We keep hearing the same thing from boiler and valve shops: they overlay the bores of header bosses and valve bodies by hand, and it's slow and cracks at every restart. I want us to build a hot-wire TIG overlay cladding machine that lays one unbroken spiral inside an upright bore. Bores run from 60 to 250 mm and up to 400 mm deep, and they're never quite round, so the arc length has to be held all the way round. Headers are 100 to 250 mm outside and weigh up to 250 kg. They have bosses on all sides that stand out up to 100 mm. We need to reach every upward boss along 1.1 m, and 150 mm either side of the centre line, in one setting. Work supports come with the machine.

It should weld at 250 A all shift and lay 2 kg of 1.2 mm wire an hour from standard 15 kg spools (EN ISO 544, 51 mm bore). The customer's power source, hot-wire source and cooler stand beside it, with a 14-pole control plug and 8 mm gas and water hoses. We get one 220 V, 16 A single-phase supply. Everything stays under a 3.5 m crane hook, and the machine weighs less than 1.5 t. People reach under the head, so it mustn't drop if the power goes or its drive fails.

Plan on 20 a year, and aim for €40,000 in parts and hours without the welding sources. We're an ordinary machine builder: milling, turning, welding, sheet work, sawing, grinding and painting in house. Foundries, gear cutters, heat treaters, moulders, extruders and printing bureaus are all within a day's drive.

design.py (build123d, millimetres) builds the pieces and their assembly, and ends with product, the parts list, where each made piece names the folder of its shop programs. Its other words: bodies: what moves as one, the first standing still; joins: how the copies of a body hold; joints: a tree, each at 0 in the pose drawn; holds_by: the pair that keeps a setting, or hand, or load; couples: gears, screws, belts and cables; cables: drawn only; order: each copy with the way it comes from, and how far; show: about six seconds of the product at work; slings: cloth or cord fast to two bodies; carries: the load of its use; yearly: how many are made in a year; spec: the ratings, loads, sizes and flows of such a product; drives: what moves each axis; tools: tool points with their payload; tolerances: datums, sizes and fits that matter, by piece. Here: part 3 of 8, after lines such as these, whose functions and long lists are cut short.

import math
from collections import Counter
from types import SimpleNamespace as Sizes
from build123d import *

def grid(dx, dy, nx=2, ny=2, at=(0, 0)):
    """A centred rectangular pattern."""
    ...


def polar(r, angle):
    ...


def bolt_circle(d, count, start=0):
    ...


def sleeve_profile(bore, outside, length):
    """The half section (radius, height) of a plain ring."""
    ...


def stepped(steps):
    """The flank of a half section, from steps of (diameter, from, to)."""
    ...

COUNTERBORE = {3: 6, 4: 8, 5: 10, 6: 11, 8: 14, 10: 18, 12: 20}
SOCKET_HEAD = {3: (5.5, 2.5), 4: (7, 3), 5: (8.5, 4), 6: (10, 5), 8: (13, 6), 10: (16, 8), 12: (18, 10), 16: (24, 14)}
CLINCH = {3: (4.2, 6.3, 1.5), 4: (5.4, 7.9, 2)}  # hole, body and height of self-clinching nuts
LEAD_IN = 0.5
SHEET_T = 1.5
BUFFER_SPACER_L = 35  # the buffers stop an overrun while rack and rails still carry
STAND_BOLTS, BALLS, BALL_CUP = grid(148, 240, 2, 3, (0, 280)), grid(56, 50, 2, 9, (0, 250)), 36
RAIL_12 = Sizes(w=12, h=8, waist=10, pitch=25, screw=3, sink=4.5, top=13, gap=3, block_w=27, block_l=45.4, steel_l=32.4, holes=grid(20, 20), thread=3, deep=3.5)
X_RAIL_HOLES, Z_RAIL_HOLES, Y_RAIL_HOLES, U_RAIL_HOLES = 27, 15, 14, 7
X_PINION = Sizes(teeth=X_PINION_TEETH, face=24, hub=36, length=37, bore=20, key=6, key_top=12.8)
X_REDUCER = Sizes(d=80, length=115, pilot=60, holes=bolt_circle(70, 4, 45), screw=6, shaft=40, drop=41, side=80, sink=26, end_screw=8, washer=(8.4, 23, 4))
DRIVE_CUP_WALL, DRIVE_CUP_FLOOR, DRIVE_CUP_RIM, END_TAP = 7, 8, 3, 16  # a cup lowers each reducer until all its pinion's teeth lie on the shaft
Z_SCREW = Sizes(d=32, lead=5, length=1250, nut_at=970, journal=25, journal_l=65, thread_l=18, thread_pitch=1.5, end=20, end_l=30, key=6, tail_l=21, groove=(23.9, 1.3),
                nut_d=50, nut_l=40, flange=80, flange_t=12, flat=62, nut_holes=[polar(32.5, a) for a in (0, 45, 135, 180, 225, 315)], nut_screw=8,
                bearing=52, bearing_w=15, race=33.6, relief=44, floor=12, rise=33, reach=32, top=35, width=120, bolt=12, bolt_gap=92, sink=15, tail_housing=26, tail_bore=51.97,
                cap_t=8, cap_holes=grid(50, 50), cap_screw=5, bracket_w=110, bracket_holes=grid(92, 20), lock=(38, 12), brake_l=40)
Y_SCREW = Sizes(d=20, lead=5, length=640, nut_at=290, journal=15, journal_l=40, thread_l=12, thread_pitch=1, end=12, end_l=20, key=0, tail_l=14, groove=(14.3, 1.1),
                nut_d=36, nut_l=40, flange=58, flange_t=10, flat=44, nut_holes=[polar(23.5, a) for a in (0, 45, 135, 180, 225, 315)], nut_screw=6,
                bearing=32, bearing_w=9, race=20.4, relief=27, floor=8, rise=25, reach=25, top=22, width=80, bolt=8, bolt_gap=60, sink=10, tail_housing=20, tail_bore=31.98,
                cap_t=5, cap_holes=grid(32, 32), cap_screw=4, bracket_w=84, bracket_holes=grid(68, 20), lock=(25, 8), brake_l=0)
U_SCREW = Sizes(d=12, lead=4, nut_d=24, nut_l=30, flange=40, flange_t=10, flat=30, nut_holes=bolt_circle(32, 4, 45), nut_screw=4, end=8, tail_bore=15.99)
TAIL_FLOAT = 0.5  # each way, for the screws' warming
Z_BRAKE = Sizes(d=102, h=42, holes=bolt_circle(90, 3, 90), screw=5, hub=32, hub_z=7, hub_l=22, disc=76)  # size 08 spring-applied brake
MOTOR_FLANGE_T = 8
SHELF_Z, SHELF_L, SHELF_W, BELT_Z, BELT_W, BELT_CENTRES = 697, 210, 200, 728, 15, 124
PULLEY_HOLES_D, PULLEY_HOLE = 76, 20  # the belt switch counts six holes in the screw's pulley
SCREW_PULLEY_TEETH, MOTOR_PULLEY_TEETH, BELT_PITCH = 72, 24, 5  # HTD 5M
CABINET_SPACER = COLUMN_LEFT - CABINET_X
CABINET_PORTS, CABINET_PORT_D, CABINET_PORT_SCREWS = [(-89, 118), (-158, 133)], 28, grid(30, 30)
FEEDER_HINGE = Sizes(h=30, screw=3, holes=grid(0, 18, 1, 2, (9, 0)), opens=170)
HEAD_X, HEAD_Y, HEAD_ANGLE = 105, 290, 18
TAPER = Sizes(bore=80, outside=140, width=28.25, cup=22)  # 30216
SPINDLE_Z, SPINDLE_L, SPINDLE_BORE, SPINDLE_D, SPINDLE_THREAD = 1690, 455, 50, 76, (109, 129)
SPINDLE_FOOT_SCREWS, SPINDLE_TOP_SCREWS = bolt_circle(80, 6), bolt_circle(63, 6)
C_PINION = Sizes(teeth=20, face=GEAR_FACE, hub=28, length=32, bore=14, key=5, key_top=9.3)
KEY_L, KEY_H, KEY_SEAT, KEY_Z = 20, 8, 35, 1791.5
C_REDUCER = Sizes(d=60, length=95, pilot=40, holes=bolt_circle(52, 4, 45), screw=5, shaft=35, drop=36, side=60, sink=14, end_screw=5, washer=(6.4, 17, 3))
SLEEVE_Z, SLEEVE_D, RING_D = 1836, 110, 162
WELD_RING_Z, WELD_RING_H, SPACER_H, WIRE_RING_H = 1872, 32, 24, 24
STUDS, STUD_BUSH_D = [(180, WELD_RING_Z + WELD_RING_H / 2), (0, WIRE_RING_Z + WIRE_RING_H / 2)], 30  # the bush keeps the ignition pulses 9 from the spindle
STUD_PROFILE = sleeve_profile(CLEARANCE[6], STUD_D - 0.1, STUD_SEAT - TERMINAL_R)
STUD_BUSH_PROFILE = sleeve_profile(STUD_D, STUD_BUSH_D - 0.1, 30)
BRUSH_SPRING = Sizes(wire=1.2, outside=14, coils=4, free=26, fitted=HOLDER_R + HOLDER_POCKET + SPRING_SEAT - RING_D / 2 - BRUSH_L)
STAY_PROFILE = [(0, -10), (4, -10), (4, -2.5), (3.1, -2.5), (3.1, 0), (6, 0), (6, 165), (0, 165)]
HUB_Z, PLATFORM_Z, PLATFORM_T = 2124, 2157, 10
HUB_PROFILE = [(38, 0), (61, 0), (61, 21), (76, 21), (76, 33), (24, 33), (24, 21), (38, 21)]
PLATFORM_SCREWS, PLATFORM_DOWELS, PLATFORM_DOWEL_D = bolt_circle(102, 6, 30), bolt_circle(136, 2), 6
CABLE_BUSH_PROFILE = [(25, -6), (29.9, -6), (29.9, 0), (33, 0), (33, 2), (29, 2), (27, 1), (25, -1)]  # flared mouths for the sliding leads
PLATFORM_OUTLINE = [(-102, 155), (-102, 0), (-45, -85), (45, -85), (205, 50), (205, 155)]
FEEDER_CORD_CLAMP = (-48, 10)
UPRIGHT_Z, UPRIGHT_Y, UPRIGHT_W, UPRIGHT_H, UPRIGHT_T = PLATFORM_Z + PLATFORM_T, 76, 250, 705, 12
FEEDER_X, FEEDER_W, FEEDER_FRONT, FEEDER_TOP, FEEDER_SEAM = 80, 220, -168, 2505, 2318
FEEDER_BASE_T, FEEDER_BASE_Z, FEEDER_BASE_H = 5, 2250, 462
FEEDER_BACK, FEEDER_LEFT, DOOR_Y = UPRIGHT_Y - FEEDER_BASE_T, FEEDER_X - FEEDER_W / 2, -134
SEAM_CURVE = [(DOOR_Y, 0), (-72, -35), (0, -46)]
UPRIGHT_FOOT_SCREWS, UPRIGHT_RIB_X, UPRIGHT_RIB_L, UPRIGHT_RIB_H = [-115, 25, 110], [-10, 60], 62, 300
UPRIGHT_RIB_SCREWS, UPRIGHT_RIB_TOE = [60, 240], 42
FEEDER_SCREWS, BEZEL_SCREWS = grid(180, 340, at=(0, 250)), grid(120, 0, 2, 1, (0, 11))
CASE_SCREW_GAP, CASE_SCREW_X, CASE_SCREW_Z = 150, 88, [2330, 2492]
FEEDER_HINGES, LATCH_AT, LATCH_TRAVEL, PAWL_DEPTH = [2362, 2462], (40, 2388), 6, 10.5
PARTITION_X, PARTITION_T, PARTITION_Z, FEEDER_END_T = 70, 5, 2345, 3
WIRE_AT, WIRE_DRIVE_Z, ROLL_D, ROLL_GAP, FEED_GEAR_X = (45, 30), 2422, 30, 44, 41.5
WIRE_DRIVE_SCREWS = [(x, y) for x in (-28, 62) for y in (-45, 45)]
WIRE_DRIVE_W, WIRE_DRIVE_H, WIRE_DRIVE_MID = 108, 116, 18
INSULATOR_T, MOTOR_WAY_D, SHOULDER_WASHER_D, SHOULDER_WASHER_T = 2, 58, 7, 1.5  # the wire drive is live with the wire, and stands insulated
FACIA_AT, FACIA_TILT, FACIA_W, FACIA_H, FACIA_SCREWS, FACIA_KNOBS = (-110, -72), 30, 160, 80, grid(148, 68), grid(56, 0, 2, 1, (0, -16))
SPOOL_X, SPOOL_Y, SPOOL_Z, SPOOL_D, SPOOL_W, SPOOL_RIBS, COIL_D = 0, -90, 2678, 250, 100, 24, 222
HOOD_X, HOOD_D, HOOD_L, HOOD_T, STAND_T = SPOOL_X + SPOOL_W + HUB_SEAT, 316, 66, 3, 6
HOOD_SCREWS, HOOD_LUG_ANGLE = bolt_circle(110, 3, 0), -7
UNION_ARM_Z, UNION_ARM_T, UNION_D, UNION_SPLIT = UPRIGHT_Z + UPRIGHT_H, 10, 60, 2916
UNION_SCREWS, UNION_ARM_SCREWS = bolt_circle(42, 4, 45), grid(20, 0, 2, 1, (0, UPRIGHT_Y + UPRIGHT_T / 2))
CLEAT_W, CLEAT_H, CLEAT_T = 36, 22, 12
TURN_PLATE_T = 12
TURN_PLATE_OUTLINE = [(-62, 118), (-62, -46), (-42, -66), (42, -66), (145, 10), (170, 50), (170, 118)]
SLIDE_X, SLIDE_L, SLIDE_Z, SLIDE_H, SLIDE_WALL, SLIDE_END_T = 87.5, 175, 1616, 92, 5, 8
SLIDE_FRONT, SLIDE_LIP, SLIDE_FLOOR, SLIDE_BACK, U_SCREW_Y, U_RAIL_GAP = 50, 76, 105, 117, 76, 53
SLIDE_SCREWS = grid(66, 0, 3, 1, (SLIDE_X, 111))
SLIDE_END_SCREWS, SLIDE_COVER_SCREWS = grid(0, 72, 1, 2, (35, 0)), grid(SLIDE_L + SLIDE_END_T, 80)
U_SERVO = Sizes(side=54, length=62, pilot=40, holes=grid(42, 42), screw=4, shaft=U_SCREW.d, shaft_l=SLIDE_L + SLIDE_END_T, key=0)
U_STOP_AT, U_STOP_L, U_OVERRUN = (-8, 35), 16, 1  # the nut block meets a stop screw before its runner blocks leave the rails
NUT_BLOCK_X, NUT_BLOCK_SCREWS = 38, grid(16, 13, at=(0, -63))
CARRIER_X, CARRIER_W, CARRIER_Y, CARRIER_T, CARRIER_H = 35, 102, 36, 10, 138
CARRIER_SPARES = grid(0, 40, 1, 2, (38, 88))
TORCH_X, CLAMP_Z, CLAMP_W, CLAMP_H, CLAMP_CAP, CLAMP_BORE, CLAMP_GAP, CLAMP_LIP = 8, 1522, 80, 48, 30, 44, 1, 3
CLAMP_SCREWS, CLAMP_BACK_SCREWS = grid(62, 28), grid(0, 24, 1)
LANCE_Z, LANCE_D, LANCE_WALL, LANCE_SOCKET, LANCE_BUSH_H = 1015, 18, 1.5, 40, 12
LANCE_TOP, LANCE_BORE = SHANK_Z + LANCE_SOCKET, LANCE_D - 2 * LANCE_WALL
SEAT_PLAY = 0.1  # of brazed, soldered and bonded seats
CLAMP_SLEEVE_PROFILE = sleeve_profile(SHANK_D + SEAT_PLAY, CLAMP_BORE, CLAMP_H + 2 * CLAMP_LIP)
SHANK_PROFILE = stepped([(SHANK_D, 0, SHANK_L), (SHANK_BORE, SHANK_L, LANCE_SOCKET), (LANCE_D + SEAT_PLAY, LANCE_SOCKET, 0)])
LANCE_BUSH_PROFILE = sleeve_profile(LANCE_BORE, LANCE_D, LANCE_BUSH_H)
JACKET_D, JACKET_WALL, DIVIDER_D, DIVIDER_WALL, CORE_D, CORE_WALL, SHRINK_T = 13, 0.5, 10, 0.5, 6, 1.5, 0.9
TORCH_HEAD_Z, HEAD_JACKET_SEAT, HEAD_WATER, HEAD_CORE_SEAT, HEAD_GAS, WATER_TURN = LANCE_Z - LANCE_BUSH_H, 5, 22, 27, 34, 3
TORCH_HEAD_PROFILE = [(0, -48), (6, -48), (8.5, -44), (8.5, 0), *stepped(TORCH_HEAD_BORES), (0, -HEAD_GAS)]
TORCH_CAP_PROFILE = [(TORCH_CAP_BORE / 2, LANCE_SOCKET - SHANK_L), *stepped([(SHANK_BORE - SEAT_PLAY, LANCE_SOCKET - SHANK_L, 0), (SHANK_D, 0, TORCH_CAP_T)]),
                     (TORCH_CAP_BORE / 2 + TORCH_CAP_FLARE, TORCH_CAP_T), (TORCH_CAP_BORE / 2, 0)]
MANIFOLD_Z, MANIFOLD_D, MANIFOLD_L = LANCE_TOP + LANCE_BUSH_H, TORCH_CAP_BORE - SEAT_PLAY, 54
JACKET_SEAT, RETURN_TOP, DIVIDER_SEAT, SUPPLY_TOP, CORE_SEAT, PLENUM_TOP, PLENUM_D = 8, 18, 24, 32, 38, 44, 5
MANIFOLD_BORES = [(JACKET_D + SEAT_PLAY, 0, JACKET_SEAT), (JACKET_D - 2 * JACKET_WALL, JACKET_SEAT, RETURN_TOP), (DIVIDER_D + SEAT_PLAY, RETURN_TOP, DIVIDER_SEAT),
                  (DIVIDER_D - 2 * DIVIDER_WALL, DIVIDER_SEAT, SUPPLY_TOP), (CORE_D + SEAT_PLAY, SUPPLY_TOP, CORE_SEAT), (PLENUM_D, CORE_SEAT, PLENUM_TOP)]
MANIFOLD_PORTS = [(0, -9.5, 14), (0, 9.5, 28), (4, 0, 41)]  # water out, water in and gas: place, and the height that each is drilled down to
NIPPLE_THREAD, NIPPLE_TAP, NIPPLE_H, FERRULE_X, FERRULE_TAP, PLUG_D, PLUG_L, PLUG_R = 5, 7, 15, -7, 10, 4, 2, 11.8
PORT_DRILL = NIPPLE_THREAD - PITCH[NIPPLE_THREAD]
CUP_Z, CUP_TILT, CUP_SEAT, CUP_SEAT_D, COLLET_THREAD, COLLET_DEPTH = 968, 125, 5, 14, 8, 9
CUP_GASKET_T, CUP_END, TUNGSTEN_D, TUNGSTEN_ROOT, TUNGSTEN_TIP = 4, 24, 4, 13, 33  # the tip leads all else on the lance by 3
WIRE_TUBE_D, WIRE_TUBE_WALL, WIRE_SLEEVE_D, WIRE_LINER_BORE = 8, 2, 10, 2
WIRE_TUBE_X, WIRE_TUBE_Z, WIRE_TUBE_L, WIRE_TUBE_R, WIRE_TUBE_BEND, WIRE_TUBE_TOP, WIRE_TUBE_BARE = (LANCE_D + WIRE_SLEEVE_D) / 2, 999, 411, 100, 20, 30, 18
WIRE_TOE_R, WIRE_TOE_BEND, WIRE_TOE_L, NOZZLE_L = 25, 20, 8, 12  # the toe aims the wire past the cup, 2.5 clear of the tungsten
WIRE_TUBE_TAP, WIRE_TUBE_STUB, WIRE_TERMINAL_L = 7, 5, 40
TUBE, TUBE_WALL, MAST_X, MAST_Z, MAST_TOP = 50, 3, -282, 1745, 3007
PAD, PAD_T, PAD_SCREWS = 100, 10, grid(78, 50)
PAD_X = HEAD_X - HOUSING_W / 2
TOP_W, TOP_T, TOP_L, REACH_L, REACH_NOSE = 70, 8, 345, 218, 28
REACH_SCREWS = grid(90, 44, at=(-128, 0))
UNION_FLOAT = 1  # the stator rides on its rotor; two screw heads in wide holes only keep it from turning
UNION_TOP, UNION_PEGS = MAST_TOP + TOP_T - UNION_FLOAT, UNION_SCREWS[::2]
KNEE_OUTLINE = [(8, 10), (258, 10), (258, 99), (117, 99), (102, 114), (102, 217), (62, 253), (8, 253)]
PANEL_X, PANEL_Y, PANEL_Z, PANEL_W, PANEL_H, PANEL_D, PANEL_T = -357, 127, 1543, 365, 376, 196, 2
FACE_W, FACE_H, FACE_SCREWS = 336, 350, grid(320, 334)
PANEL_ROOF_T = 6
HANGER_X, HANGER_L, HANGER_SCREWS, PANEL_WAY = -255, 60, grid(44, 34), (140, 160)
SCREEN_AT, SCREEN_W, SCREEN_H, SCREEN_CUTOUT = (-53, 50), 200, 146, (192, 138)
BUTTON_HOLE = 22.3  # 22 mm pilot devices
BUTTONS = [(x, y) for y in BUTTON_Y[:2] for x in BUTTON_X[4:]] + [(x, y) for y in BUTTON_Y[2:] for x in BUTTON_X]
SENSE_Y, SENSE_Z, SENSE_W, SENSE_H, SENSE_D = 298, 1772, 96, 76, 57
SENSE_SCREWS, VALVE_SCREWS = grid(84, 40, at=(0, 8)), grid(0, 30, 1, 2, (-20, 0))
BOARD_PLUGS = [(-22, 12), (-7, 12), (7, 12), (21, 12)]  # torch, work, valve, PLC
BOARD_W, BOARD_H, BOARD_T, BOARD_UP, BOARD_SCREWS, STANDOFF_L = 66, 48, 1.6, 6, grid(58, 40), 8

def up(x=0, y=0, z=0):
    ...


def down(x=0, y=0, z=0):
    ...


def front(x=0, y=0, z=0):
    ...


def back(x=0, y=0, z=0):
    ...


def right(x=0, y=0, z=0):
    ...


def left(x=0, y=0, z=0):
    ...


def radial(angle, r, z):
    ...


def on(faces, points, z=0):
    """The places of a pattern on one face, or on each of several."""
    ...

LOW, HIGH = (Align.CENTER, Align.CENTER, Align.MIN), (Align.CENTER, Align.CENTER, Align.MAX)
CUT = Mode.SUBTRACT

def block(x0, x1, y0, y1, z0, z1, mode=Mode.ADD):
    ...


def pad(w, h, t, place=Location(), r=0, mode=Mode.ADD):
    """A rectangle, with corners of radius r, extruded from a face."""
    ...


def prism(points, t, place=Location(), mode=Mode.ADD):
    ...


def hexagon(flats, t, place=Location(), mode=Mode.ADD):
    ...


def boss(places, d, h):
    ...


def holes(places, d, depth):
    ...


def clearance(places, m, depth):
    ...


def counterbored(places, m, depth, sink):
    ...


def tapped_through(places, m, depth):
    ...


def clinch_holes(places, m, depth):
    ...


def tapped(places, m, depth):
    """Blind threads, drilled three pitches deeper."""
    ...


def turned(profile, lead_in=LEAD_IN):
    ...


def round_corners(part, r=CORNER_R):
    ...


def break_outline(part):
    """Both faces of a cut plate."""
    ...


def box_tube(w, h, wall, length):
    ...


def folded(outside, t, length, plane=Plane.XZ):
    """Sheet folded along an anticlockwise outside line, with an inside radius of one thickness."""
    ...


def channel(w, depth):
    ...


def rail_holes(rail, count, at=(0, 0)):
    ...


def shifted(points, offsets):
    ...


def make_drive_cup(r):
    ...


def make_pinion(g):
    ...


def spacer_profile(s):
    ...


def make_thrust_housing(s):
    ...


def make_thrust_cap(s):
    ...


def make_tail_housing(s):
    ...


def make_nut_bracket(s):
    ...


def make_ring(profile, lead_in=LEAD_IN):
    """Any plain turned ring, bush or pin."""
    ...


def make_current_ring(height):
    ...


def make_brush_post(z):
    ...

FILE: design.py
def make_platform_hub():
    with BuildPart() as part:
        top = up(z=PLATFORM_Z - HUB_Z)
        turned(HUB_PROFILE)
        counterbored(on(top, SPINDLE_TOP_SCREWS), 6, 12, 6.5)
        tapped(on(top, PLATFORM_SCREWS), 8, 14)
        holes(on(top, PLATFORM_DOWELS), PLATFORM_DOWEL_D, PLATFORM_Z - HUB_Z)
    return part.part


# ---- Platform and feeder
def make_platform():
    with BuildPart() as part:
        top = up(z=PLATFORM_T)
        prism(PLATFORM_OUTLINE, PLATFORM_T)
        round_corners(part)
        break_outline(part)
        holes(top, SPINDLE_BORE + 10, PLATFORM_T)
        clearance(on(top, PLATFORM_SCREWS), 8, PLATFORM_T)
        holes(on(top, PLATFORM_DOWELS), PLATFORM_DOWEL_D, PLATFORM_T)
        clearance(on(top, upright_feet()), 6, PLATFORM_T)
        tapped_through(up(*FEEDER_CORD_CLAMP, PLATFORM_T), 8, PLATFORM_T)
    return part.part


def upright_feet():
    return [(FEEDER_X + x, UPRIGHT_Y + UPRIGHT_T / 2) for x in UPRIGHT_FOOT_SCREWS] + [(FEEDER_X + x, UPRIGHT_Y + UPRIGHT_T + UPRIGHT_RIB_TOE) for x in UPRIGHT_RIB_X]


def make_upright():
    with BuildPart() as part:
        half, feeder = UPRIGHT_W / 2, up(0, FEEDER_BASE_Z - UPRIGHT_Z, UPRIGHT_T)
        prism([(-half, 0), (half, 0), (half, UPRIGHT_H - 110), (10, UPRIGHT_H), (-half, UPRIGHT_H)], UPRIGHT_T)
        round_corners(part)
        break_outline(part)
        pad(64, 50, UPRIGHT_T, up(12 - FEEDER_X, 52), 12, CUT)  # hose way
        clearance(on(feeder, FEEDER_SCREWS), 5, UPRIGHT_T)
        holes(on(feeder, BEZEL_SCREWS), 12, UPRIGHT_T)
        holes(on(up(10 - half, 487, UPRIGHT_T), grid(0, 46, 1)), 7, UPRIGHT_T)  # for hose ties
        clearance([up(x, z, UPRIGHT_T) for x in UPRIGHT_RIB_X for z in UPRIGHT_RIB_SCREWS], 6, UPRIGHT_T)
        holes([up(x, z, UPRIGHT_T) for x in UPRIGHT_RIB_X for z in UPRIGHT_RIB_SCREWS], COUNTERBORE[6], 6.5)
        tapped([front(x, 0, UPRIGHT_T / 2) for x in UPRIGHT_FOOT_SCREWS], 6, 17)
        tapped([back(x - FEEDER_X, UPRIGHT_H, UPRIGHT_T / 2) for x, y in UNION_ARM_SCREWS], 5, 13)
        clearance(up(-FEEDER_X, UPRIGHT_H - CLEAT_H / 2, UPRIGHT_T), 5, UPRIGHT_T)
    return part.part


def make_upright_rib():
    with BuildPart() as part:
        prism([(0, 0), (UPRIGHT_RIB_L, 0), (UPRIGHT_RIB_L, 40), (22, UPRIGHT_RIB_H), (0, UPRIGHT_RIB_H)], UPRIGHT_T)
        tapped([left(0, z, UPRIGHT_T / 2) for z in UPRIGHT_RIB_SCREWS], 6, 13)
        tapped(front(UPRIGHT_RIB_TOE, 0, UPRIGHT_T / 2), 6, 17)
    return part.part


def make_union_arm():
    with BuildPart() as part:
        pad(56, 56, UNION_ARM_T, r=5)
        block(-18, 18, 0, UPRIGHT_Y + UPRIGHT_T + 2, 0, UNION_ARM_T)
        clearance(on(up(z=UNION_ARM_T), UNION_SCREWS + UNION_ARM_SCREWS), 5, UNION_ARM_T)
    return part.part


def make_union_cleat():
    with BuildPart() as part:
        pad(CLEAT_W, CLEAT_H, CLEAT_T)
        tapped_through(down(), 5, CLEAT_T)
    return part.part


def make_feeder_base():
    with BuildPart() as part:
        pad(FEEDER_W - 10, FEEDER_BASE_H, FEEDER_BASE_T, up(0, FEEDER_BASE_H / 2), 3)
        break_outline(part)
        tapped_through(on(up(z=FEEDER_BASE_T), FEEDER_SCREWS), 5, FEEDER_BASE_T)
        clearance(on(up(z=FEEDER_BASE_T), BEZEL_SCREWS), 4, FEEDER_BASE_T)
        pad(7, 24, FEEDER_BASE_T, up(PAWL_DEPTH + 3 - FEEDER_W / 2, LATCH_AT[1] - FEEDER_BASE_Z), 1, CUT)  # takes the latch's pawl
    return part.part


def make_feeder_end():
    """Closes the case toward the spool; its lip takes the cover's upper screws."""
    with BuildPart() as part:
        depth, half = FEEDER_BACK - FEEDER_FRONT - SHEET_T, FEEDER_W / 2 - SHEET_T - 0.5
        folded([(-depth, 0), (0, 0), (0, 26)], FEEDER_END_T, CASE_SCREW_GAP + 30, Plane.YZ.offset(CASE_SCREW_X - FEEDER_X))
        block(-half, half, -depth, -14, 0, FEEDER_END_T)
        holes(up(WIRE_AT[0] - FEEDER_X, FEEDER_FRONT + SHEET_T - WIRE_AT[1], FEEDER_END_T), 16, FEEDER_END_T)
        clinch_holes(on(back(CASE_SCREW_X - FEEDER_X, 0, FEEDER_TOP - CASE_SCREW_Z[1]), grid(CASE_SCREW_GAP, 0, 2, 1)), 4, FEEDER_END_T)
    return part.part


def make_feeder_partition():
    with BuildPart() as part:
        block(WIRE_AT[1] - FEEDER_BACK, WIRE_AT[1] - FEEDER_FRONT - 12, PARTITION_Z - WIRE_DRIVE_Z, FEEDER_TOP - FEEDER_END_T - WIRE_DRIVE_Z, 0, PARTITION_T)
        holes(up(FEED_GEAR_X, 0, PARTITION_T), MOTOR_WAY_D, PARTITION_T)
        tapped_through(on(up(z=PARTITION_T), WIRE_DRIVE_SCREWS), 5, PARTITION_T)
    return part.part


def make_drive_insulator():
    with BuildPart() as part:
        pad(WIRE_DRIVE_W + 4, WIRE_DRIVE_H + 4, INSULATOR_T, up(WIRE_DRIVE_MID), 7)
        holes(up(FEED_GEAR_X, 0, INSULATOR_T), MOTOR_WAY_D - 5, INSULATOR_T)
        clearance(on(up(z=INSULATOR_T), WIRE_DRIVE_SCREWS), 5, INSULATOR_T)
    return part.part


def make_spool_stand():
    with BuildPart() as part:
        reach = FEEDER_BACK - SPOOL_Y
        prism([(reach, -130), (reach, 20), (10, 65), (-45, 65), (-45, -65)], STAND_T)
        clearance(up(z=STAND_T), 12, STAND_T)
        tapped_through(on(up(z=STAND_T), HOOD_SCREWS), 5, STAND_T)
    return part.part


def below_seam(place, length, mode):
    """All that lies on the bezel's side of the feeder's curved seam."""
    with BuildSketch(Plane(place)) as region:
        with BuildLine():
            ThreePointArc(*SEAM_CURVE)
            Polyline(SEAM_CURVE[-1], (100, SEAM_CURVE[-1][1]), (100, -150), (-200, -150), (-200, 0), SEAM_CURVE[0])
        make_face()
    extrude(region.sketch, length, both=True, mode=mode)


def make_feeder_cover():
    with BuildPart() as part:
        half, top, drop = FEEDER_W / 2, FEEDER_TOP - FEEDER_SEAM, 50
        section = [(-half, FEEDER_BACK - FEEDER_FRONT), (-half, 0), (half - 12, 0), (half, 12), (half, DOOR_Y - FEEDER_FRONT - 0.5)]
        folded(section, SHEET_T, top + drop, Plane.XZ.offset((drop - top) / 2))
        below_seam(Plane((0, 0, -FEEDER_FRONT), (0, 0, 1), (-1, 0, 0)).location, FEEDER_W, CUT)
        clearance(on([up(FEEDER_X - CASE_SCREW_X, z - FEEDER_SEAM, SHEET_T) for z in CASE_SCREW_Z], grid(CASE_SCREW_GAP, 0, 2, 1)), 4, SHEET_T)
        clinch_holes([right(half, z + b - FEEDER_SEAM, DOOR_Y - FEEDER_FRONT - a) for z in FEEDER_HINGES for a, b in FEEDER_HINGE.holes], FEEDER_HINGE.screw, SHEET_T)
    return part.part


def make_feeder_door():
    with BuildPart() as part:
        block(DOOR_Y + 0.5, FEEDER_BACK, -50, FEEDER_TOP - FEEDER_SEAM, 0, SHEET_T)
        below_seam(up(), 5, CUT)
        pad(30, 22, SHEET_T, up(LATCH_AT[0], LATCH_AT[1] - FEEDER_SEAM), 2, CUT)
        clinch_holes(on([up(DOOR_Y, z - FEEDER_SEAM, SHEET_T) for z in FEEDER_HINGES], FEEDER_HINGE.holes), FEEDER_HINGE.screw, SHEET_T)
    return part.part


def facia():
    """The floor of the recess in the bezel's slanted face."""
    return front(0, *FACIA_AT) * Rot(90 - FACIA_TILT, 0, 0) * up(z=-4)

def make_feeder_bezel():
    with BuildPart() as part:
        half, nose, slope = FEEDER_W / 2 + 4, FEEDER_FRONT - 5, math.tan(math.radians(FACIA_TILT))
        upper, lower = [(FACIA_AT[0] + y, FACIA_AT[1] + z) for y, z in (polar(-50, -FACIA_TILT), polar(50, -FACIA_TILT))]
        with BuildSketch(Plane.YZ) as outline:
            Polygon((FEEDER_BACK, -70), (FEEDER_BACK, 5), (nose, 5), (nose, upper[1] + (upper[0] - nose) * slope), (-35, lower[1] - (-35 - lower[0]) * slope), align=None)
            fillet(outline.vertices().sort_by(Axis.Y)[0], 70)
            fillet(outline.vertices().group_by(Axis.X)[0].sort_by(Axis.Y)[0], 30)
        extrude(amount=half, both=True)
        fillet([e for e in part.edges() if abs(e.center().X) > half - 0.1 and e.center().Z < 0 and e.center().Y < FEEDER_BACK - 1], 5)
        with BuildSketch(Plane.YZ):
            Polygon((nose + 12, 10), (nose + 12, -28), (upper[0] + 4, upper[1] + 7), (lower[0] + 4, lower[1] + 7), (-30, -100), (0, -93), (FEEDER_BACK - 8, -67), (FEEDER_BACK - 8, 10), align=None)
        extrude(amount=half - 7, both=True, mode=CUT)
        below_seam(right(0, 0, -0.5), FEEDER_W, Mode.INTERSECT)
        for x, y in grid(CASE_SCREW_GAP, 0, 2, 1, (CASE_SCREW_X - FEEDER_X, 0)):  # lugs for the cover's lower screws
            block(x - 8, x + 8, FEEDER_FRONT + SHEET_T, nose + 18, -12, 20)
            holes(front(x, FEEDER_FRONT + SHEET_T, CASE_SCREW_Z[0] - FEEDER_SEAM), 3.2, 12)
        pad(FACIA_W + 3, FACIA_H + 3, 10, facia(), 4, CUT)
        pad(FACIA_W - 24, FACIA_H - 16, -10, facia(), 4, CUT)
        boss(on(facia(), FACIA_SCREWS, -11), 8, 10)
        holes(on(facia(), FACIA_SCREWS), 2.2, 9)
        boss(on(back(0, FEEDER_BACK - 15, FEEDER_BASE_Z - FEEDER_SEAM), BEZEL_SCREWS), 12, 10)
        holes(on(back(0, FEEDER_BACK, FEEDER_BASE_Z - FEEDER_SEAM), BEZEL_SCREWS), 3.2, 12.5)
        pad(84, 70, 50, up(-55, 15, -115), 12, CUT)  # way for the liner and the leads
    return part.part


def make_spool_hood():
    with BuildPart() as part:
        turned([(12, 0), (HOOD_D / 2 - 14, 0), (HOOD_D / 2 - 3, 11), (HOOD_D / 2, HOOD_L), (HOOD_D / 2 - HOOD_T, HOOD_L), (HOOD_D / 2 - 6, 12.5), (HOOD_D / 2 - 15.5, HOOD_T), (12, HOOD_T)], 0)
        for y in (-22, -10, 10, 22):  # catch lugs for a lid
            prism([(HOOD_D / 2 - 4, 20), (HOOD_D / 2 + 10, HOOD_L - 14), (HOOD_D / 2 + 10, HOOD_L), (HOOD_D / 2 - 2, HOOD_L)], HOOD_T, Rot(0, 0, HOOD_LUG_ANGLE) * front(0, y + HOOD_T / 2))
        clearance(on(up(z=HOOD_T) * Rot(0, 0, 180), HOOD_SCREWS), 5, HOOD_T)
    return part.part


# ---- Radial slide and torch
def make_turning_plate():
    with BuildPart() as part:
        top = up(z=TURN_PLATE_T)
        prism(TURN_PLATE_OUTLINE, TURN_PLATE_T)
        holes(top, SPINDLE_BORE + 10, TURN_PLATE_T)
        counterbored(on(down(), SPINDLE_FOOT_SCREWS), 6, TURN_PLATE_T, 6.5)  # sunk, out of the leads' way
        counterbored(on(top, SLIDE_SCREWS), 6, TURN_PLATE_T, 6.5)
    return part.part


def make_slide_spacer():
    with BuildPart() as part:
        height = SPINDLE_Z - TURN_PLATE_T - SLIDE_Z - SLIDE_H / 2
        pad(SLIDE_L - 9, 50, height, up(0, -18))
        clearance([up(x - SLIDE_X, 0, height) for x, y in SLIDE_SCREWS], 6, height)
    return part.part


def make_slide_body():
    """A channel, open to the front; the nut block's tail runs out past its low lip."""
    with BuildPart() as part:
        floor, half = SLIDE_BACK - SLIDE_FLOOR, SLIDE_H / 2
        pad(SLIDE_L, SLIDE_H, floor)
        pad(SLIDE_L, SLIDE_WALL, SLIDE_BACK - SLIDE_FRONT, up(0, half - SLIDE_WALL / 2))
        pad(SLIDE_L, SLIDE_WALL, SLIDE_BACK - SLIDE_LIP, up(0, SLIDE_WALL / 2 - half))
        tapped(on(up(z=floor), shifted(rail_holes(RAIL_12, U_RAIL_HOLES), grid(0, U_RAIL_GAP, 1))), 3, 8)
        tapped([back(x - SLIDE_X, half, SLIDE_BACK - y) for x, y in SLIDE_SCREWS], 6, 11)
        for face, x in ((left, -SLIDE_L / 2), (right, SLIDE_L / 2)):
            tapped([face(x, z, SLIDE_BACK - U_SCREW_Y - y) for y, z in SLIDE_END_SCREWS], 4, 10)
    return part.part


def slide_end():
    block(SLIDE_FRONT - U_SCREW_Y, SLIDE_BACK - U_SCREW_Y, -SLIDE_H / 2, SLIDE_H / 2, 0, SLIDE_END_T)
    clearance(on(up(z=SLIDE_END_T), SLIDE_END_SCREWS), 4, SLIDE_END_T)
    tapped_through(up(*U_STOP_AT, SLIDE_END_T), 5, SLIDE_END_T)
    tapped([left(SLIDE_FRONT - U_SCREW_Y, z, SLIDE_END_T / 2) for x, z in SLIDE_COVER_SCREWS if x > 0], 3, 8)


def make_slide_motor_plate():
    with BuildPart() as part:
        slide_end()
        holes(down(), U_SERVO.pilot, SLIDE_END_T)
        tapped_through(on(down(), U_SERVO.holes), 4, SLIDE_END_T)
    return part.part


def make_slide_bearing_plate():
    with BuildPart() as part:
        slide_end()
        holes(down(), U_SCREW.tail_bore, 5)  # seat of a 688 bearing
        holes(down(), 13, SLIDE_END_T)
    return part.part


def make_slide_cover():
    with BuildPart() as part:
        pad(SLIDE_L + 2 * SLIDE_END_T, SLIDE_H, SHEET_T, r=1)
        clearance(on(up(z=SHEET_T), SLIDE_COVER_SCREWS), 3, SHEET_T)
    return part.part


def make_nut_block():
    with BuildPart() as part:
        rear, face, tail = SLIDE_FLOOR - RAIL_12.top - U_SCREW_Y, SLIDE_FRONT + 2 - U_SCREW_Y, CARRIER_Y + CARRIER_T - U_SCREW_Y
        prism([(rear, 40), (face, 40), (face, -50), (tail, -50), (tail, -76), (-3, -76), (-3, -40), (rear, -40)], U_SCREW.nut_l)
        fillet([part.edges().filter_by(Axis.Z).sort_by_distance((*corner, 0))[0] for corner in ((face, -50), (-3, -40))], 4.5)
        holes(down(), U_SCREW.nut_d, U_SCREW.nut_l)
        tapped(on(down(), U_SCREW.nut_holes), 4, 9)
        counterbored([left(face, z, U_SCREW.nut_l / 2 + x) for x, z in shifted(RAIL_12.holes, grid(0, U_RAIL_GAP, 1))], 3, rear - face, 8)
        clearance([right(0, z, U_SCREW.nut_l / 2 + x) for x, z in NUT_BLOCK_SCREWS], 5, -tail)
    return part.part


def make_torch_carrier():
    with BuildPart() as part:
        pad(CARRIER_W, CARRIER_H, CARRIER_T, up(0, CARRIER_H / 2), 2)
        block(NUT_BLOCK_X + 16 - CARRIER_X, CARRIER_W / 2, 0, CLAMP_H, 0, CARRIER_T, CUT)
        tapped_through(on(up(NUT_BLOCK_X - CARRIER_X, SLIDE_Z - CLAMP_Z, CARRIER_T), NUT_BLOCK_SCREWS), 5, CARRIER_T)
        clearance(on(up(TORCH_X - CARRIER_X, CLAMP_H / 2, CARRIER_T), CLAMP_BACK_SCREWS), 6, CARRIER_T)
        clearance(on(up(z=CARRIER_T), CARRIER_SPARES), 6, CARRIER_T)
    return part.part


def make_clamp_body():
    with BuildPart() as part:
        block(-CLAMP_W / 2, CLAMP_W / 2, CLAMP_GAP, CARRIER_Y, 0, CLAMP_H)
        holes(down(), CLAMP_BORE, CLAMP_H)
        tapped(on(front(0, CLAMP_GAP, CLAMP_H / 2), CLAMP_SCREWS), 6, 14)
        tapped_through(on(back(0, CARRIER_Y, CLAMP_H / 2), CLAMP_BACK_SCREWS), 6, CARRIER_Y)
    return part.part


def make_clamp_cap():
    with BuildPart() as part:
        block(-CLAMP_W / 2, CLAMP_W / 2, -CLAMP_CAP, -CLAMP_GAP, 0, CLAMP_H)
        holes(down(), CLAMP_BORE, CLAMP_H)
        counterbored(on(front(0, -CLAMP_CAP, CLAMP_H / 2), CLAMP_SCREWS), 6, CLAMP_CAP - CLAMP_GAP, 6.5)
    return part.part


def make_clamp_sleeve():
    with BuildPart() as part:
        turned(CLAMP_SLEEVE_PROFILE)
    return part.part


def make_torch_shank():
    with BuildPart() as part:
        turned(SHANK_PROFILE, 0)
        chamfer([edge for k in (0, -1) for edge in part.faces().sort_by(Axis.Z)[k].edges()], LEAD_IN)
    return part.part


def make_torch_cap():
    """Lines the shank, and insulates the manifold from it."""
    with BuildPart() as part:
        turned(TORCH_CAP_PROFILE, 0)
        chamfer([*part.edges().filter_by(GeomType.CIRCLE).group_by(SortBy.RADIUS)[-1], part.faces().sort_by(Axis.Z)[0].outer_wire().edge()], LEAD_IN)
    return part.part


def cross_drillings(r):
    return [radial(math.copysign(90, y), r, z) for x, y, z in MANIFOLD_PORTS[:2]]


def make_torch_manifold():
    with BuildPart() as part:
        turned([*stepped([(MANIFOLD_D, 0, MANIFOLD_L)]), (0, MANIFOLD_L), (0, PLENUM_TOP), *stepped(MANIFOLD_BORES)[::-1]], 0)
        chamfer(part.edges().filter_by(GeomType.CIRCLE).group_by(SortBy.RADIUS)[-1], LEAD_IN)
        for x, y, z in MANIFOLD_PORTS:
            tapped(up(x, y, MANIFOLD_L), NIPPLE_THREAD, NIPPLE_TAP)
            holes(up(x, y, MANIFOLD_L), PORT_DRILL, MANIFOLD_L - z + 1)
            with Locations((x, y, z - 1)):  # the drill's point
                Cone(0, PORT_DRILL / 2, 0.3 * PORT_DRILL, align=HIGH, mode=CUT)
        holes(cross_drillings(MANIFOLD_D / 2), PLUG_D + SEAT_PLAY, (MANIFOLD_D - CORE_D) / 2)
        tapped(up(FERRULE_X, 0, MANIFOLD_L), 8, FERRULE_TAP)
    return part.part


def cup_axis():
    return up(0, 0, CUP_Z - TORCH_HEAD_Z) * Rot(0, CUP_TILT, 0)


def make_torch_head():
    with BuildPart() as part:
        turned(TORCH_HEAD_PROFILE, 0)
        holes(cup_axis() * down(z=CUP_SEAT), CUP_SEAT_D, CUP_END)  # spot face for the cup
        tapped_through(cup_axis() * up(z=CUP_SEAT), COLLET_THREAD, COLLET_DEPTH)
    return part.part


def wire_way(outside, bore, toe_short=0, top_short=0):
    """A tube along the wire's path down the lance."""
    with BuildLine(Plane.XZ) as path:
        toe = JernArc((0, 0), (0, -1), WIRE_TOE_R, WIRE_TOE_BEND)
        Line(toe @ 1, toe @ 1 + (toe % 1) * (WIRE_TOE_L - toe_short))
        run = Line((0, 0), (0, WIRE_TUBE_L))
        bend = JernArc(run @ 1, run % 1, WIRE_TUBE_R, -WIRE_TUBE_BEND)
        Line(bend @ 1, bend @ 1 + (bend % 1) * (WIRE_TUBE_TOP - top_short))
    with BuildSketch(Plane(up(-WIRE_TUBE_X, 0, -WIRE_TUBE_Z) * wire_tube_toe() * up(z=-toe_short))) as section:
        Circle(outside / 2)
        Circle(bore / 2, mode=CUT)
    sweep(section.sketch, path.wire())


def make_wire_tube():
    with BuildPart() as part:
        wire_way(WIRE_TUBE_D, WIRE_TUBE_D - 2 * WIRE_TUBE_WALL)
        tapped_through([up(-WIRE_TUBE_X, 0, -WIRE_TUBE_Z) * end for end in (wire_tube_toe(), wire_tube_end())], 5, WIRE_TUBE_TAP)
    return part.part


# ---- Overhead frame and panel
def make_frame_mast():
    with BuildPart() as part:
        box_tube(TUBE, TUBE, TUBE_WALL, MAST_TOP - MAST_Z)
    return part.part


def make_frame_bar():
    with BuildPart() as part:
        box_tube(TUBE, TUBE, TUBE_WALL, PAD_X - 2 * PAD_T - MAST_X - TUBE / 2)
    return part.part


def make_frame_pad():
    with BuildPart() as part:
        pad(PAD, PAD, PAD_T, r=3)
        clearance(on(up(z=PAD_T), PAD_SCREWS), 8, PAD_T)
    return part.part


def make_frame_knee():
    with BuildPart() as part:
        prism(KNEE_OUTLINE, STAND_T)
    return part.part


def make_frame_top():
    with BuildPart() as part:
        pad(TOP_L, TOP_W, TOP_T, up(TOP_L / 2 - TUBE / 2), 2)
        break_outline(part)
        tapped_through(on(up(HEAD_X - MAST_X, 0, TOP_T), REACH_SCREWS), 6, TOP_T)
    return part.part


def make_frame_gusset():
    with BuildPart() as part:
        prism([(0, 0), (0, -66), (24, -66), (TOP_L - TUBE - 3, -9), (TOP_L - TUBE - 3, 0)], STAND_T)
    return part.part


def make_union_plate():
    with BuildPart() as part:
        pad(REACH_L, TOP_W, TOP_T, up(REACH_NOSE - REACH_L / 2), 3)
        holes(on(up(z=TOP_T), UNION_PEGS), SOCKET_HEAD[5][0] + 2 * UNION_FLOAT, TOP_T)
        with BuildSketch():  # slots to centre the union
            with Locations(REACH_SCREWS):
                SlotCenterToCenter(8, 7)
        extrude(amount=TOP_T, mode=CUT)
    return part.part


def make_panel_hanger():
    with BuildPart() as part:
        height = MAST_Z - PANEL_Z - PANEL_H / 2
        pad(HANGER_L, TUBE, height)
        tapped(on(down(), HANGER_SCREWS), 6, 8)
    return part.part


def make_panel_shell():
    with BuildPart() as part:
        folded(channel(PANEL_W, PANEL_D - PANEL_T), PANEL_T, PANEL_H - PANEL_T - PANEL_ROOF_T, Plane.XZ.offset((PANEL_ROOF_T - PANEL_T) / 2))
        holes(up(*PANEL_WAY, PANEL_T), CABINET_PORT_D, PANEL_T)
    return part.part


def make_panel_floor():
    with BuildPart() as part:
        pad(PANEL_W, PANEL_D - PANEL_T, PANEL_T, up(0, (PANEL_D + PANEL_T) / 2))
    return part.part


def make_panel_roof():
    with BuildPart() as part:
        pad(PANEL_W, PANEL_D - PANEL_T, PANEL_ROOF_T, up(0, (PANEL_D + PANEL_T) / 2))
        round_corners(part)
        break_outline(part)
        clearance(on(up(HANGER_X - PANEL_X, HEAD_Y - PANEL_Y, PANEL_ROOF_T), HANGER_SCREWS), 6, PANEL_ROOF_T)
    return part.part


def make_panel_front():
    with BuildPart() as part:
        pad(PANEL_W, PANEL_H, PANEL_T, r=2)
        break_outline(part)
        pad(FACE_W - 14, FACE_H - 36, PANEL_T, r=8, mode=CUT)
        clinch_holes(on(up(z=PANEL_T), FACE_SCREWS), 4, PANEL_T)
    return part.part


def make_panel_face():
    with BuildPart() as part:
        pad(FACE_W, FACE_H, PANEL_T, r=2)
        break_outline(part)
        pad(*SCREEN_CUTOUT, PANEL_T, up(*SCREEN_AT), 1, CUT)  # 7 inch touch panel
        holes(on(up(z=PANEL_T), BUTTONS), BUTTON_HOLE, PANEL_T)
        clearance(on(up(z=PANEL_T), FACE_SCREWS), 4, PANEL_T)
    return part.part


def make_sensing_box():
    with BuildPart() as part:
        pad(SENSE_W, SENSE_H, SENSE_D, r=4)
        fillet(part.edges().group_by(Axis.Z)[-1], 2)
        pad(SENSE_W - 24, SENSE_H - 20, SENSE_D - 8, up(0, BOARD_UP), 3, CUT)
        counterbored(on(up(z=SENSE_D), SENSE_SCREWS), 4, SENSE_D, SENSE_D - 43)
        holes(on(up(z=SENSE_D), VALVE_SCREWS), 2.2, 8)
        holes([back(x, SENSE_H / 2, 36) for x, y in BOARD_PLUGS], 8, 6)  # cable ways
    return part.part


def make_arc_voltage_board():
    with BuildPart() as part:
        pad(BOARD_W, BOARD_H, BOARD_T)
        holes(on(up(z=BOARD_T), BOARD_SCREWS), 3.2, BOARD_T)
    return part.part


# ---- Pieces that are sizes of a common shape
def make_x_pinion():
    return make_pinion(X_PINION)


def make_x_drive_cup():
    return make_drive_cup(X_REDUCER)


def make_c_drive_cup():
    return make_drive_cup(C_REDUCER)


def make_z_nut_bracket():
    return make_nut_bracket(Z_SCREW)


def make_z_thrust_housing():
    return make_thrust_housing(Z_SCREW)


def make_z_thrust_cap():
    return make_thrust_cap(Z_SCREW)


def make_z_bearing_spacer():
    return make_ring(spacer_profile(Z_SCREW))


def make_z_tail_housing():
    return make_tail_housing(Z_SCREW)


def make_cabinet_spacer():
    return make_ring(sleeve_profile(9, 24, CABINET_SPACER))


def make_y_nut_bracket():
    return make_nut_bracket(Y_SCREW)


def make_y_thrust_housing():
    return make_thrust_housing(Y_SCREW)


def make_y_thrust_cap():
    return make_thrust_cap(Y_SCREW)


def make_y_bearing_spacer():
    return make_ring(spacer_profile(Y_SCREW))


def make_y_tail_housing():
    return make_tail_housing(Y_SCREW)


def make_c_pinion():
    return make_pinion(C_PINION)


def make_low_brush_post():
    return make_brush_post(STUDS[0][1])


def make_high_brush_post():
    return make_brush_post(STUDS[1][1])


def make_brush_spring():
    return make_ring(sleeve_profile(BRUSH_SPRING.outside - 2 * BRUSH_SPRING.wire, BRUSH_SPRING.outside, BRUSH_SPRING.fitted), 0)


def make_torque_stay():
    return make_ring(STAY_PROFILE)


def make_stud_bush():
    return make_ring(STUD_BUSH_PROFILE)


def make_current_stud():
    return make_ring(STUD_PROFILE)


def make_welding_current_ring():
    return make_current_ring(WELD_RING_H)


def make_hot_wire_ring():
    return make_current_ring(WIRE_RING_H)


def make_insulating_ring():
    return make_ring(sleeve_profile(SLEEVE_D, RING_D - 2, SPACER_H))


def make_cable_bush():
    return make_ring(CABLE_BUSH_PROFILE)


def make_water_jacket():
    return make_ring(sleeve_profile(JACKET_D - 2 * JACKET_WALL, JACKET_D, MANIFOLD_Z + JACKET_SEAT - TORCH_HEAD_Z + HEAD_JACKET_SEAT), 0)


def make_water_divider():
    return make_ring(sleeve_profile(DIVIDER_D - 2 * DIVIDER_WALL, DIVIDER_D, MANIFOLD_Z + DIVIDER_SEAT - TORCH_HEAD_Z + HEAD_WATER - WATER_TURN), 0)


def make_manifold_plug():
    return make_ring(sleeve_profile(0, PLUG_D, PLUG_L), 0)


def make_lance_bush():
    return make_ring(LANCE_BUSH_PROFILE, 0)


def make_lance():
    return make_ring(sleeve_profile(LANCE_BORE, LANCE_D, LANCE_TOP - LANCE_Z), 0)


def make_current_tube():
    return make_ring(sleeve_profile(CORE_D - 2 * CORE_WALL, CORE_D, MANIFOLD_Z + CORE_SEAT - TORCH_HEAD_Z + HEAD_CORE_SEAT), 0)


# ---- Bought: fasteners
def shank(m, length):
    turned([(0, -length), (m / 2 - 0.1 * m, -length), (m / 2, 0.1 * m - length), (m / 2, 0), (0, 0)], 0)


def make_socket_screw(m, length):
    with BuildPart() as part:
        head, key = SOCKET_HEAD[m]
        turned([(0, 0), (head / 2, 0), (head / 2, 0.9 * m), (0.44 * head, m), (0, m)], 0)
        shank(m, length)
        hexagon(key, m, up(z=0.45 * m), CUT)
    return part.part


def make_low_head_screw(m, length, height):
    with BuildPart() as part:
        turned(sleeve_profile(0, SOCKET_HEAD[m][0], height), 0.3)
        shank(m, length)
        hexagon(SOCKET_HEAD[m][1] - 1, height, up(z=0.25 * height), CUT)
    return part.part


def make_button_screw(m, length):
    with BuildPart() as part:
        turned([(0, 0), (0.95 * m, 0), (0.95 * m, 0.08 * m), (0.86 * m, 0.22 * m), (0.39 * m, 0.55 * m), (0, 0.55 * m)], 0)
        shank(m, length)
        hexagon(0.6 * m, m, up(z=0.2 * m), CUT)
    return part.part


def make_tapping_screw(d, length):
    with BuildPart() as part:
        turned([(0, -length), (0.1 * d, -length), (d / 2, 0.8 * d - length), (d / 2, 0), (0.95 * d, 0), (0.95 * d, 0.48 * d), (0.62 * d, 0.83 * d), (0, 0.83 * d)], 0)
        for angle in (0, 90):
            pad(d, 0.2 * d, d, up(z=0.4 * d) * Rot(0, 0, angle), mode=CUT)
    return part.part


def make_set_screw(m, length):
    with BuildPart() as part:
        shank(m, length)
        hexagon(m / 2, -0.5 * m, mode=CUT)
    return part.part


def make_hexagon_bolt(m, length, flats, height):
    with BuildPart() as part:
        hexagon(flats, height)
        shank(m, length)
    return part.part


def make_nut(m, flats, height):
    with BuildPart() as part:
        hexagon(flats, height)
        holes(down(), m, height)
    return part.part


def make_nylon_insert_nut(m, flats, height, overall):
    with BuildPart() as part:
        hexagon(flats, height)
        with Locations((0, 0, height)):
            Cone(0.47 * flats, 0.4 * flats, overall - height, align=LOW)
        holes(down(), m, overall)
    return part.part


def make_clinch_nut(m):
    with BuildPart() as part:
        hole, body, height = CLINCH[m]
        turned([(m / 2, -0.9), (hole / 2, -0.9), (hole / 2, 0), (body / 2, 0), (body / 2, height), (m / 2, height)], 0)
    return part.part


def make_lock_nut(m, outside, height):
    with BuildPart() as part:
        turned([(m / 2, 0), (m / 2 + 0.2 * (outside - m), 0), (outside / 2, 0.25 * height), (outside / 2, height), (m / 2, height)], 0)
        for angle in range(0, 360, 90):
            pad(4, 5, height, Rot(0, 0, angle) * up(outside / 2), mode=CUT)
    return part.part


def make_circlip(s):
    with BuildPart() as part:
        turned(sleeve_profile(s.groove[0], s.journal + 4, s.groove[1] - 0.1), 0)
        block(0, s.journal, -1.5, 1.5, 0, 2, CUT)
    return part.part


def make_parallel_key(w, h):
    with BuildPart() as part:
        with BuildSketch():
            SlotOverall(KEY_L, w, rotation=90)
        extrude(amount=h)
    return part.part


def make_standoff():
    with BuildPart() as part:
        hexagon(5, STANDOFF_L)
        shank(3, 6)
        holes(up(z=STANDOFF_L), 3, 6)
    return part.part


def make_shoulder_washer():
    with BuildPart() as part:
        turned(stepped([(SHOULDER_WASHER_D, -5.5, 0), (11, 0, SHOULDER_WASHER_T), (5.2, SHOULDER_WASHER_T, -5.5)]), 0)
    return part.part


# ---- Bought: guides, screws and bearings
def rail_section(rail, length, play, mode):
    w, waist, h = rail.w / 2 + play, rail.waist / 2 + play, rail.h
    half = [(w, -play), (w, 0.45 * h), (waist, 0.58 * h), (waist, 0.68 * h), (w, 0.8 * h), (w, 0.95 * h + play), (w - 0.05 * h, h + play)]
    prism(half + [(-y, z) for y, z in half[::-1]], length, right(-length / 2), mode)


def make_rail(rail, length, count):
    with BuildPart() as part:
        rail_section(rail, length, 0, Mode.ADD)
        counterbored(on(up(z=rail.h), rail_holes(rail, count)), rail.screw, rail.h, rail.sink)
    return part.part


def make_runner_block(rail):
    with BuildPart() as part:
        pad(rail.steel_l, rail.block_w, rail.top - rail.gap, up(z=rail.gap))
        pad(rail.block_l, 0.97 * rail.block_w, 0.95 * (rail.top - rail.gap), up(z=rail.gap))
        rail_section(rail, rail.block_l, 0.1, CUT)
        holes(on(up(z=rail.top), rail.holes), rail.thread, rail.deep)
    return part.part


def key_seats(s):
    """For the pulley and for the brake."""
    return [front(0, 3.5 - s.end / 2, z) for z in (-s.journal_l - s.end_l / 2, s.length + s.tail_l + s.brake_l - KEY_L / 2 - 3)]


def make_ball_screw(s):
    with BuildPart() as part:
        end, groove, tail = -s.journal_l - s.end_l, s.length + s.bearing_w + 2 * TAIL_FLOAT, s.length + s.tail_l
        steps = [(s.end, end, -s.journal_l), (s.journal, -s.journal_l, 0), (s.d, 0, s.length), (s.journal, s.length, groove), (s.groove[0], groove, groove + s.groove[1]), (s.journal, groove + s.groove[1], tail)]
        if s.brake_l:
            steps.append((s.end, tail, tail + s.brake_l))
        turned([(0, end), *stepped(steps), (0, tail + s.brake_l)], 0.2)
        if s.key:
            with BuildSketch(*[Plane(seat) for seat in key_seats(s)]):
                SlotOverall(KEY_L, s.key, rotation=90)
            extrude(amount=s.key, mode=CUT)
    return part.part


def make_ball_nut(s):
    with BuildPart() as part:
        boss(down(), s.flange, s.flange_t)
        pad(s.flange, s.flat, s.flange_t, down(), mode=Mode.INTERSECT)
        boss(up(), s.nut_d, s.nut_l)
        clearance(on(up(), s.nut_holes), s.nut_screw, s.flange_t)
        holes(up(z=s.nut_l), s.d + 0.4, s.nut_l + s.flange_t)
    return part.part


def inner_ring(bore, race, width):
    return sleeve_profile(bore, race, width)


def outer_ring(race, outside, width):
    return sleeve_profile(race + 0.1, outside, width)


def make_taper_cup():
    with BuildPart() as part:
        turned([(58.2, 0), (TAPER.outside / 2, 0), (TAPER.outside / 2, TAPER.cup), (64.5, TAPER.cup)], 1)
    return part.part


def make_taper_cone():
    """The inner ring with its roller set."""
    with BuildPart() as part:
        turned([(TAPER.bore / 2, 2.25), (47, 2.25), (47, 5), (59.55, 5), (64.7, 23), (54, 25), (54, TAPER.width), (TAPER.bore / 2, TAPER.width)], 1)
    return part.part


def make_rubber_buffer():
    with BuildPart() as part:
        turned([(0, 0), (12.5, 0), (11, 20), (0, 20)], 0)
        shank(6, 10)
    return part.part


def make_buffer_spacer():
    with BuildPart() as part:
        hexagon(17, BUFFER_SPACER_L)
        shank(6, 10)
        holes(up(z=BUFFER_SPACER_L), 6, 12)
    return part.part


def make_ball_castor():
    with BuildPart() as part:
        with BuildSketch():
            Ellipse(27, 23)
        extrude(amount=2)
        Cone(18, 13, 6, align=LOW)
        with Locations((0, 0, 1)):
            Sphere(11)
        boss(down(), BALL_CUP, 19.7)
    return part.part

# ---- Bought: motors and transmission
def make_servo_stator(m):
    with BuildPart() as part:
        cap = min(30, m.length / 8)
        pad(m.side, m.side, m.length - cap, r=4)
        boss(up(z=m.length - cap), m.side - 4, cap)  # encoder
        boss(down(), m.pilot - 0.04, 2.5)
        for x, y in m.holes:
            pad(3.4 * m.screw, 3.4 * m.screw, m.length - cap - MOTOR_FLANGE_T, up(1.1 * x, 1.1 * y, MOTOR_FLANGE_T), m.screw, CUT)
        clearance(on(down(), m.holes), m.screw, MOTOR_FLANGE_T)
        for x in (-9, 9):  # keyed power and encoder plugs
            pad(14, 16, 10, back(x, m.side / 2, m.length - cap - 10), 2)
        holes(down(z=-3), m.shaft + 0.1, m.length - cap)
        holes(down(z=13.9), m.side / 2 + 1, m.length / 2 + 0.2)
    return part.part


def make_servo_rotor(m, tail=0):
    with BuildPart() as part:
        boss(up(z=-m.shaft_l), m.shaft, m.shaft_l + m.length / 2 + 19)
        boss(up(z=14), m.side / 2, m.length / 2)
        if m.key:
            block(0, m.shaft / 2 + 0.4 * m.key, -m.key / 2, m.key / 2, 2 - m.shaft_l, -12)
        if tail:
            boss(down(z=-m.shaft_l), U_SCREW.end - 0.01, tail)  # g6: the tail floats in its bearing, and the motor's bearings locate the screw
    return part.part


def make_reducer(r, m, g):
    with BuildPart() as part:
        boss(up(), r.d, r.length - 25)
        pad(r.side, r.side, 25, up(z=r.length - 25), 4)
        boss(down(), r.pilot - 0.04, 3)
        holes(down(z=-3), g.bore + 0.1, r.length + 3)
        holes(down(z=24.9), r.d - 15, 30.2)
        holes(up(z=r.length), m.pilot, 3)
        holes(on(down(), r.holes), r.screw, 14)
        holes(on(up(z=r.length), m.holes), m.screw, 14)
    return part.part


def make_reducer_shaft(r, m, g):
    with BuildPart() as part:
        boss(up(z=-r.shaft), g.bore, r.shaft + r.length - m.shaft_l - 0.5)
        boss(up(z=25), r.d - 16, 30)  # planet carrier
        block(0, g.key_top - 0.3, -g.key / 2, g.key / 2, 2 - r.shaft, 30 - r.shaft)
        boss(up(z=g.length - r.drop), g.bore + 5, 0.9)  # shoulder
        holes(down(z=-r.shaft), r.end_screw, END_TAP)
    return part.part


def pulley_r(teeth):
    return teeth * BELT_PITCH / (2 * math.pi) - 0.57


def make_pulley(teeth, bore, key, flanged):
    """The small pulley's flanges guide the belt; the large one has none, so that the belt slides onto it."""
    with BuildPart() as part:
        r, hub = pulley_r(teeth), bore / 2 + 8
        turned(stepped([(2 * r, -1, BELT_W + 1), (2 * hub, BELT_W + 1, BELT_W + 11), (0, BELT_W + 11, -1)]), 0)
        holes(on(up(z=BELT_W + 1), bolt_circle(2 * r - 1, teeth)), 3, BELT_W + 2)
        if flanged:
            boss([down(z=-1), up(z=BELT_W + 1)], 2 * r + 6, 1.5)
        else:
            holes(on(up(z=BELT_W + 1), bolt_circle(PULLEY_HOLES_D, 6)), PULLEY_HOLE, BELT_W + 2)
        holes(down(z=-3), bore, BELT_W + 14)
        holes(left(-hub, 0, BELT_W + 7), 5, hub)
        block(0, bore / 2 + 0.45 * key, -key / 2, key / 2, -3, BELT_W + 11, CUT)
    return part.part


def make_brake_body():
    with BuildPart() as part:
        b = Z_BRAKE
        turned(stepped([(b.d, 0, 6), (b.d - 4, 6, 18), (b.d, 18, b.h), (b.hub + 2, b.h, 16), (b.disc + 2, 16, 8), (b.hub + 2, 8, 0)]))
        clearance(on(up(z=b.h), b.holes), b.screw, b.h)
    return part.part


def make_brake_rotor():
    with BuildPart() as part:
        b, s = Z_BRAKE, Z_SCREW
        top = b.hub_z + b.hub_l
        turned(stepped([(b.hub, b.hub_z, 8.1), (b.disc, 8.1, 15.9), (b.hub, 15.9, top), (s.end, top, b.hub_z)]), 0)
        block(-s.key / 2, s.key / 2, -s.end / 2 - 0.45 * s.key, 0, b.hub_z, top, CUT)
    return part.part
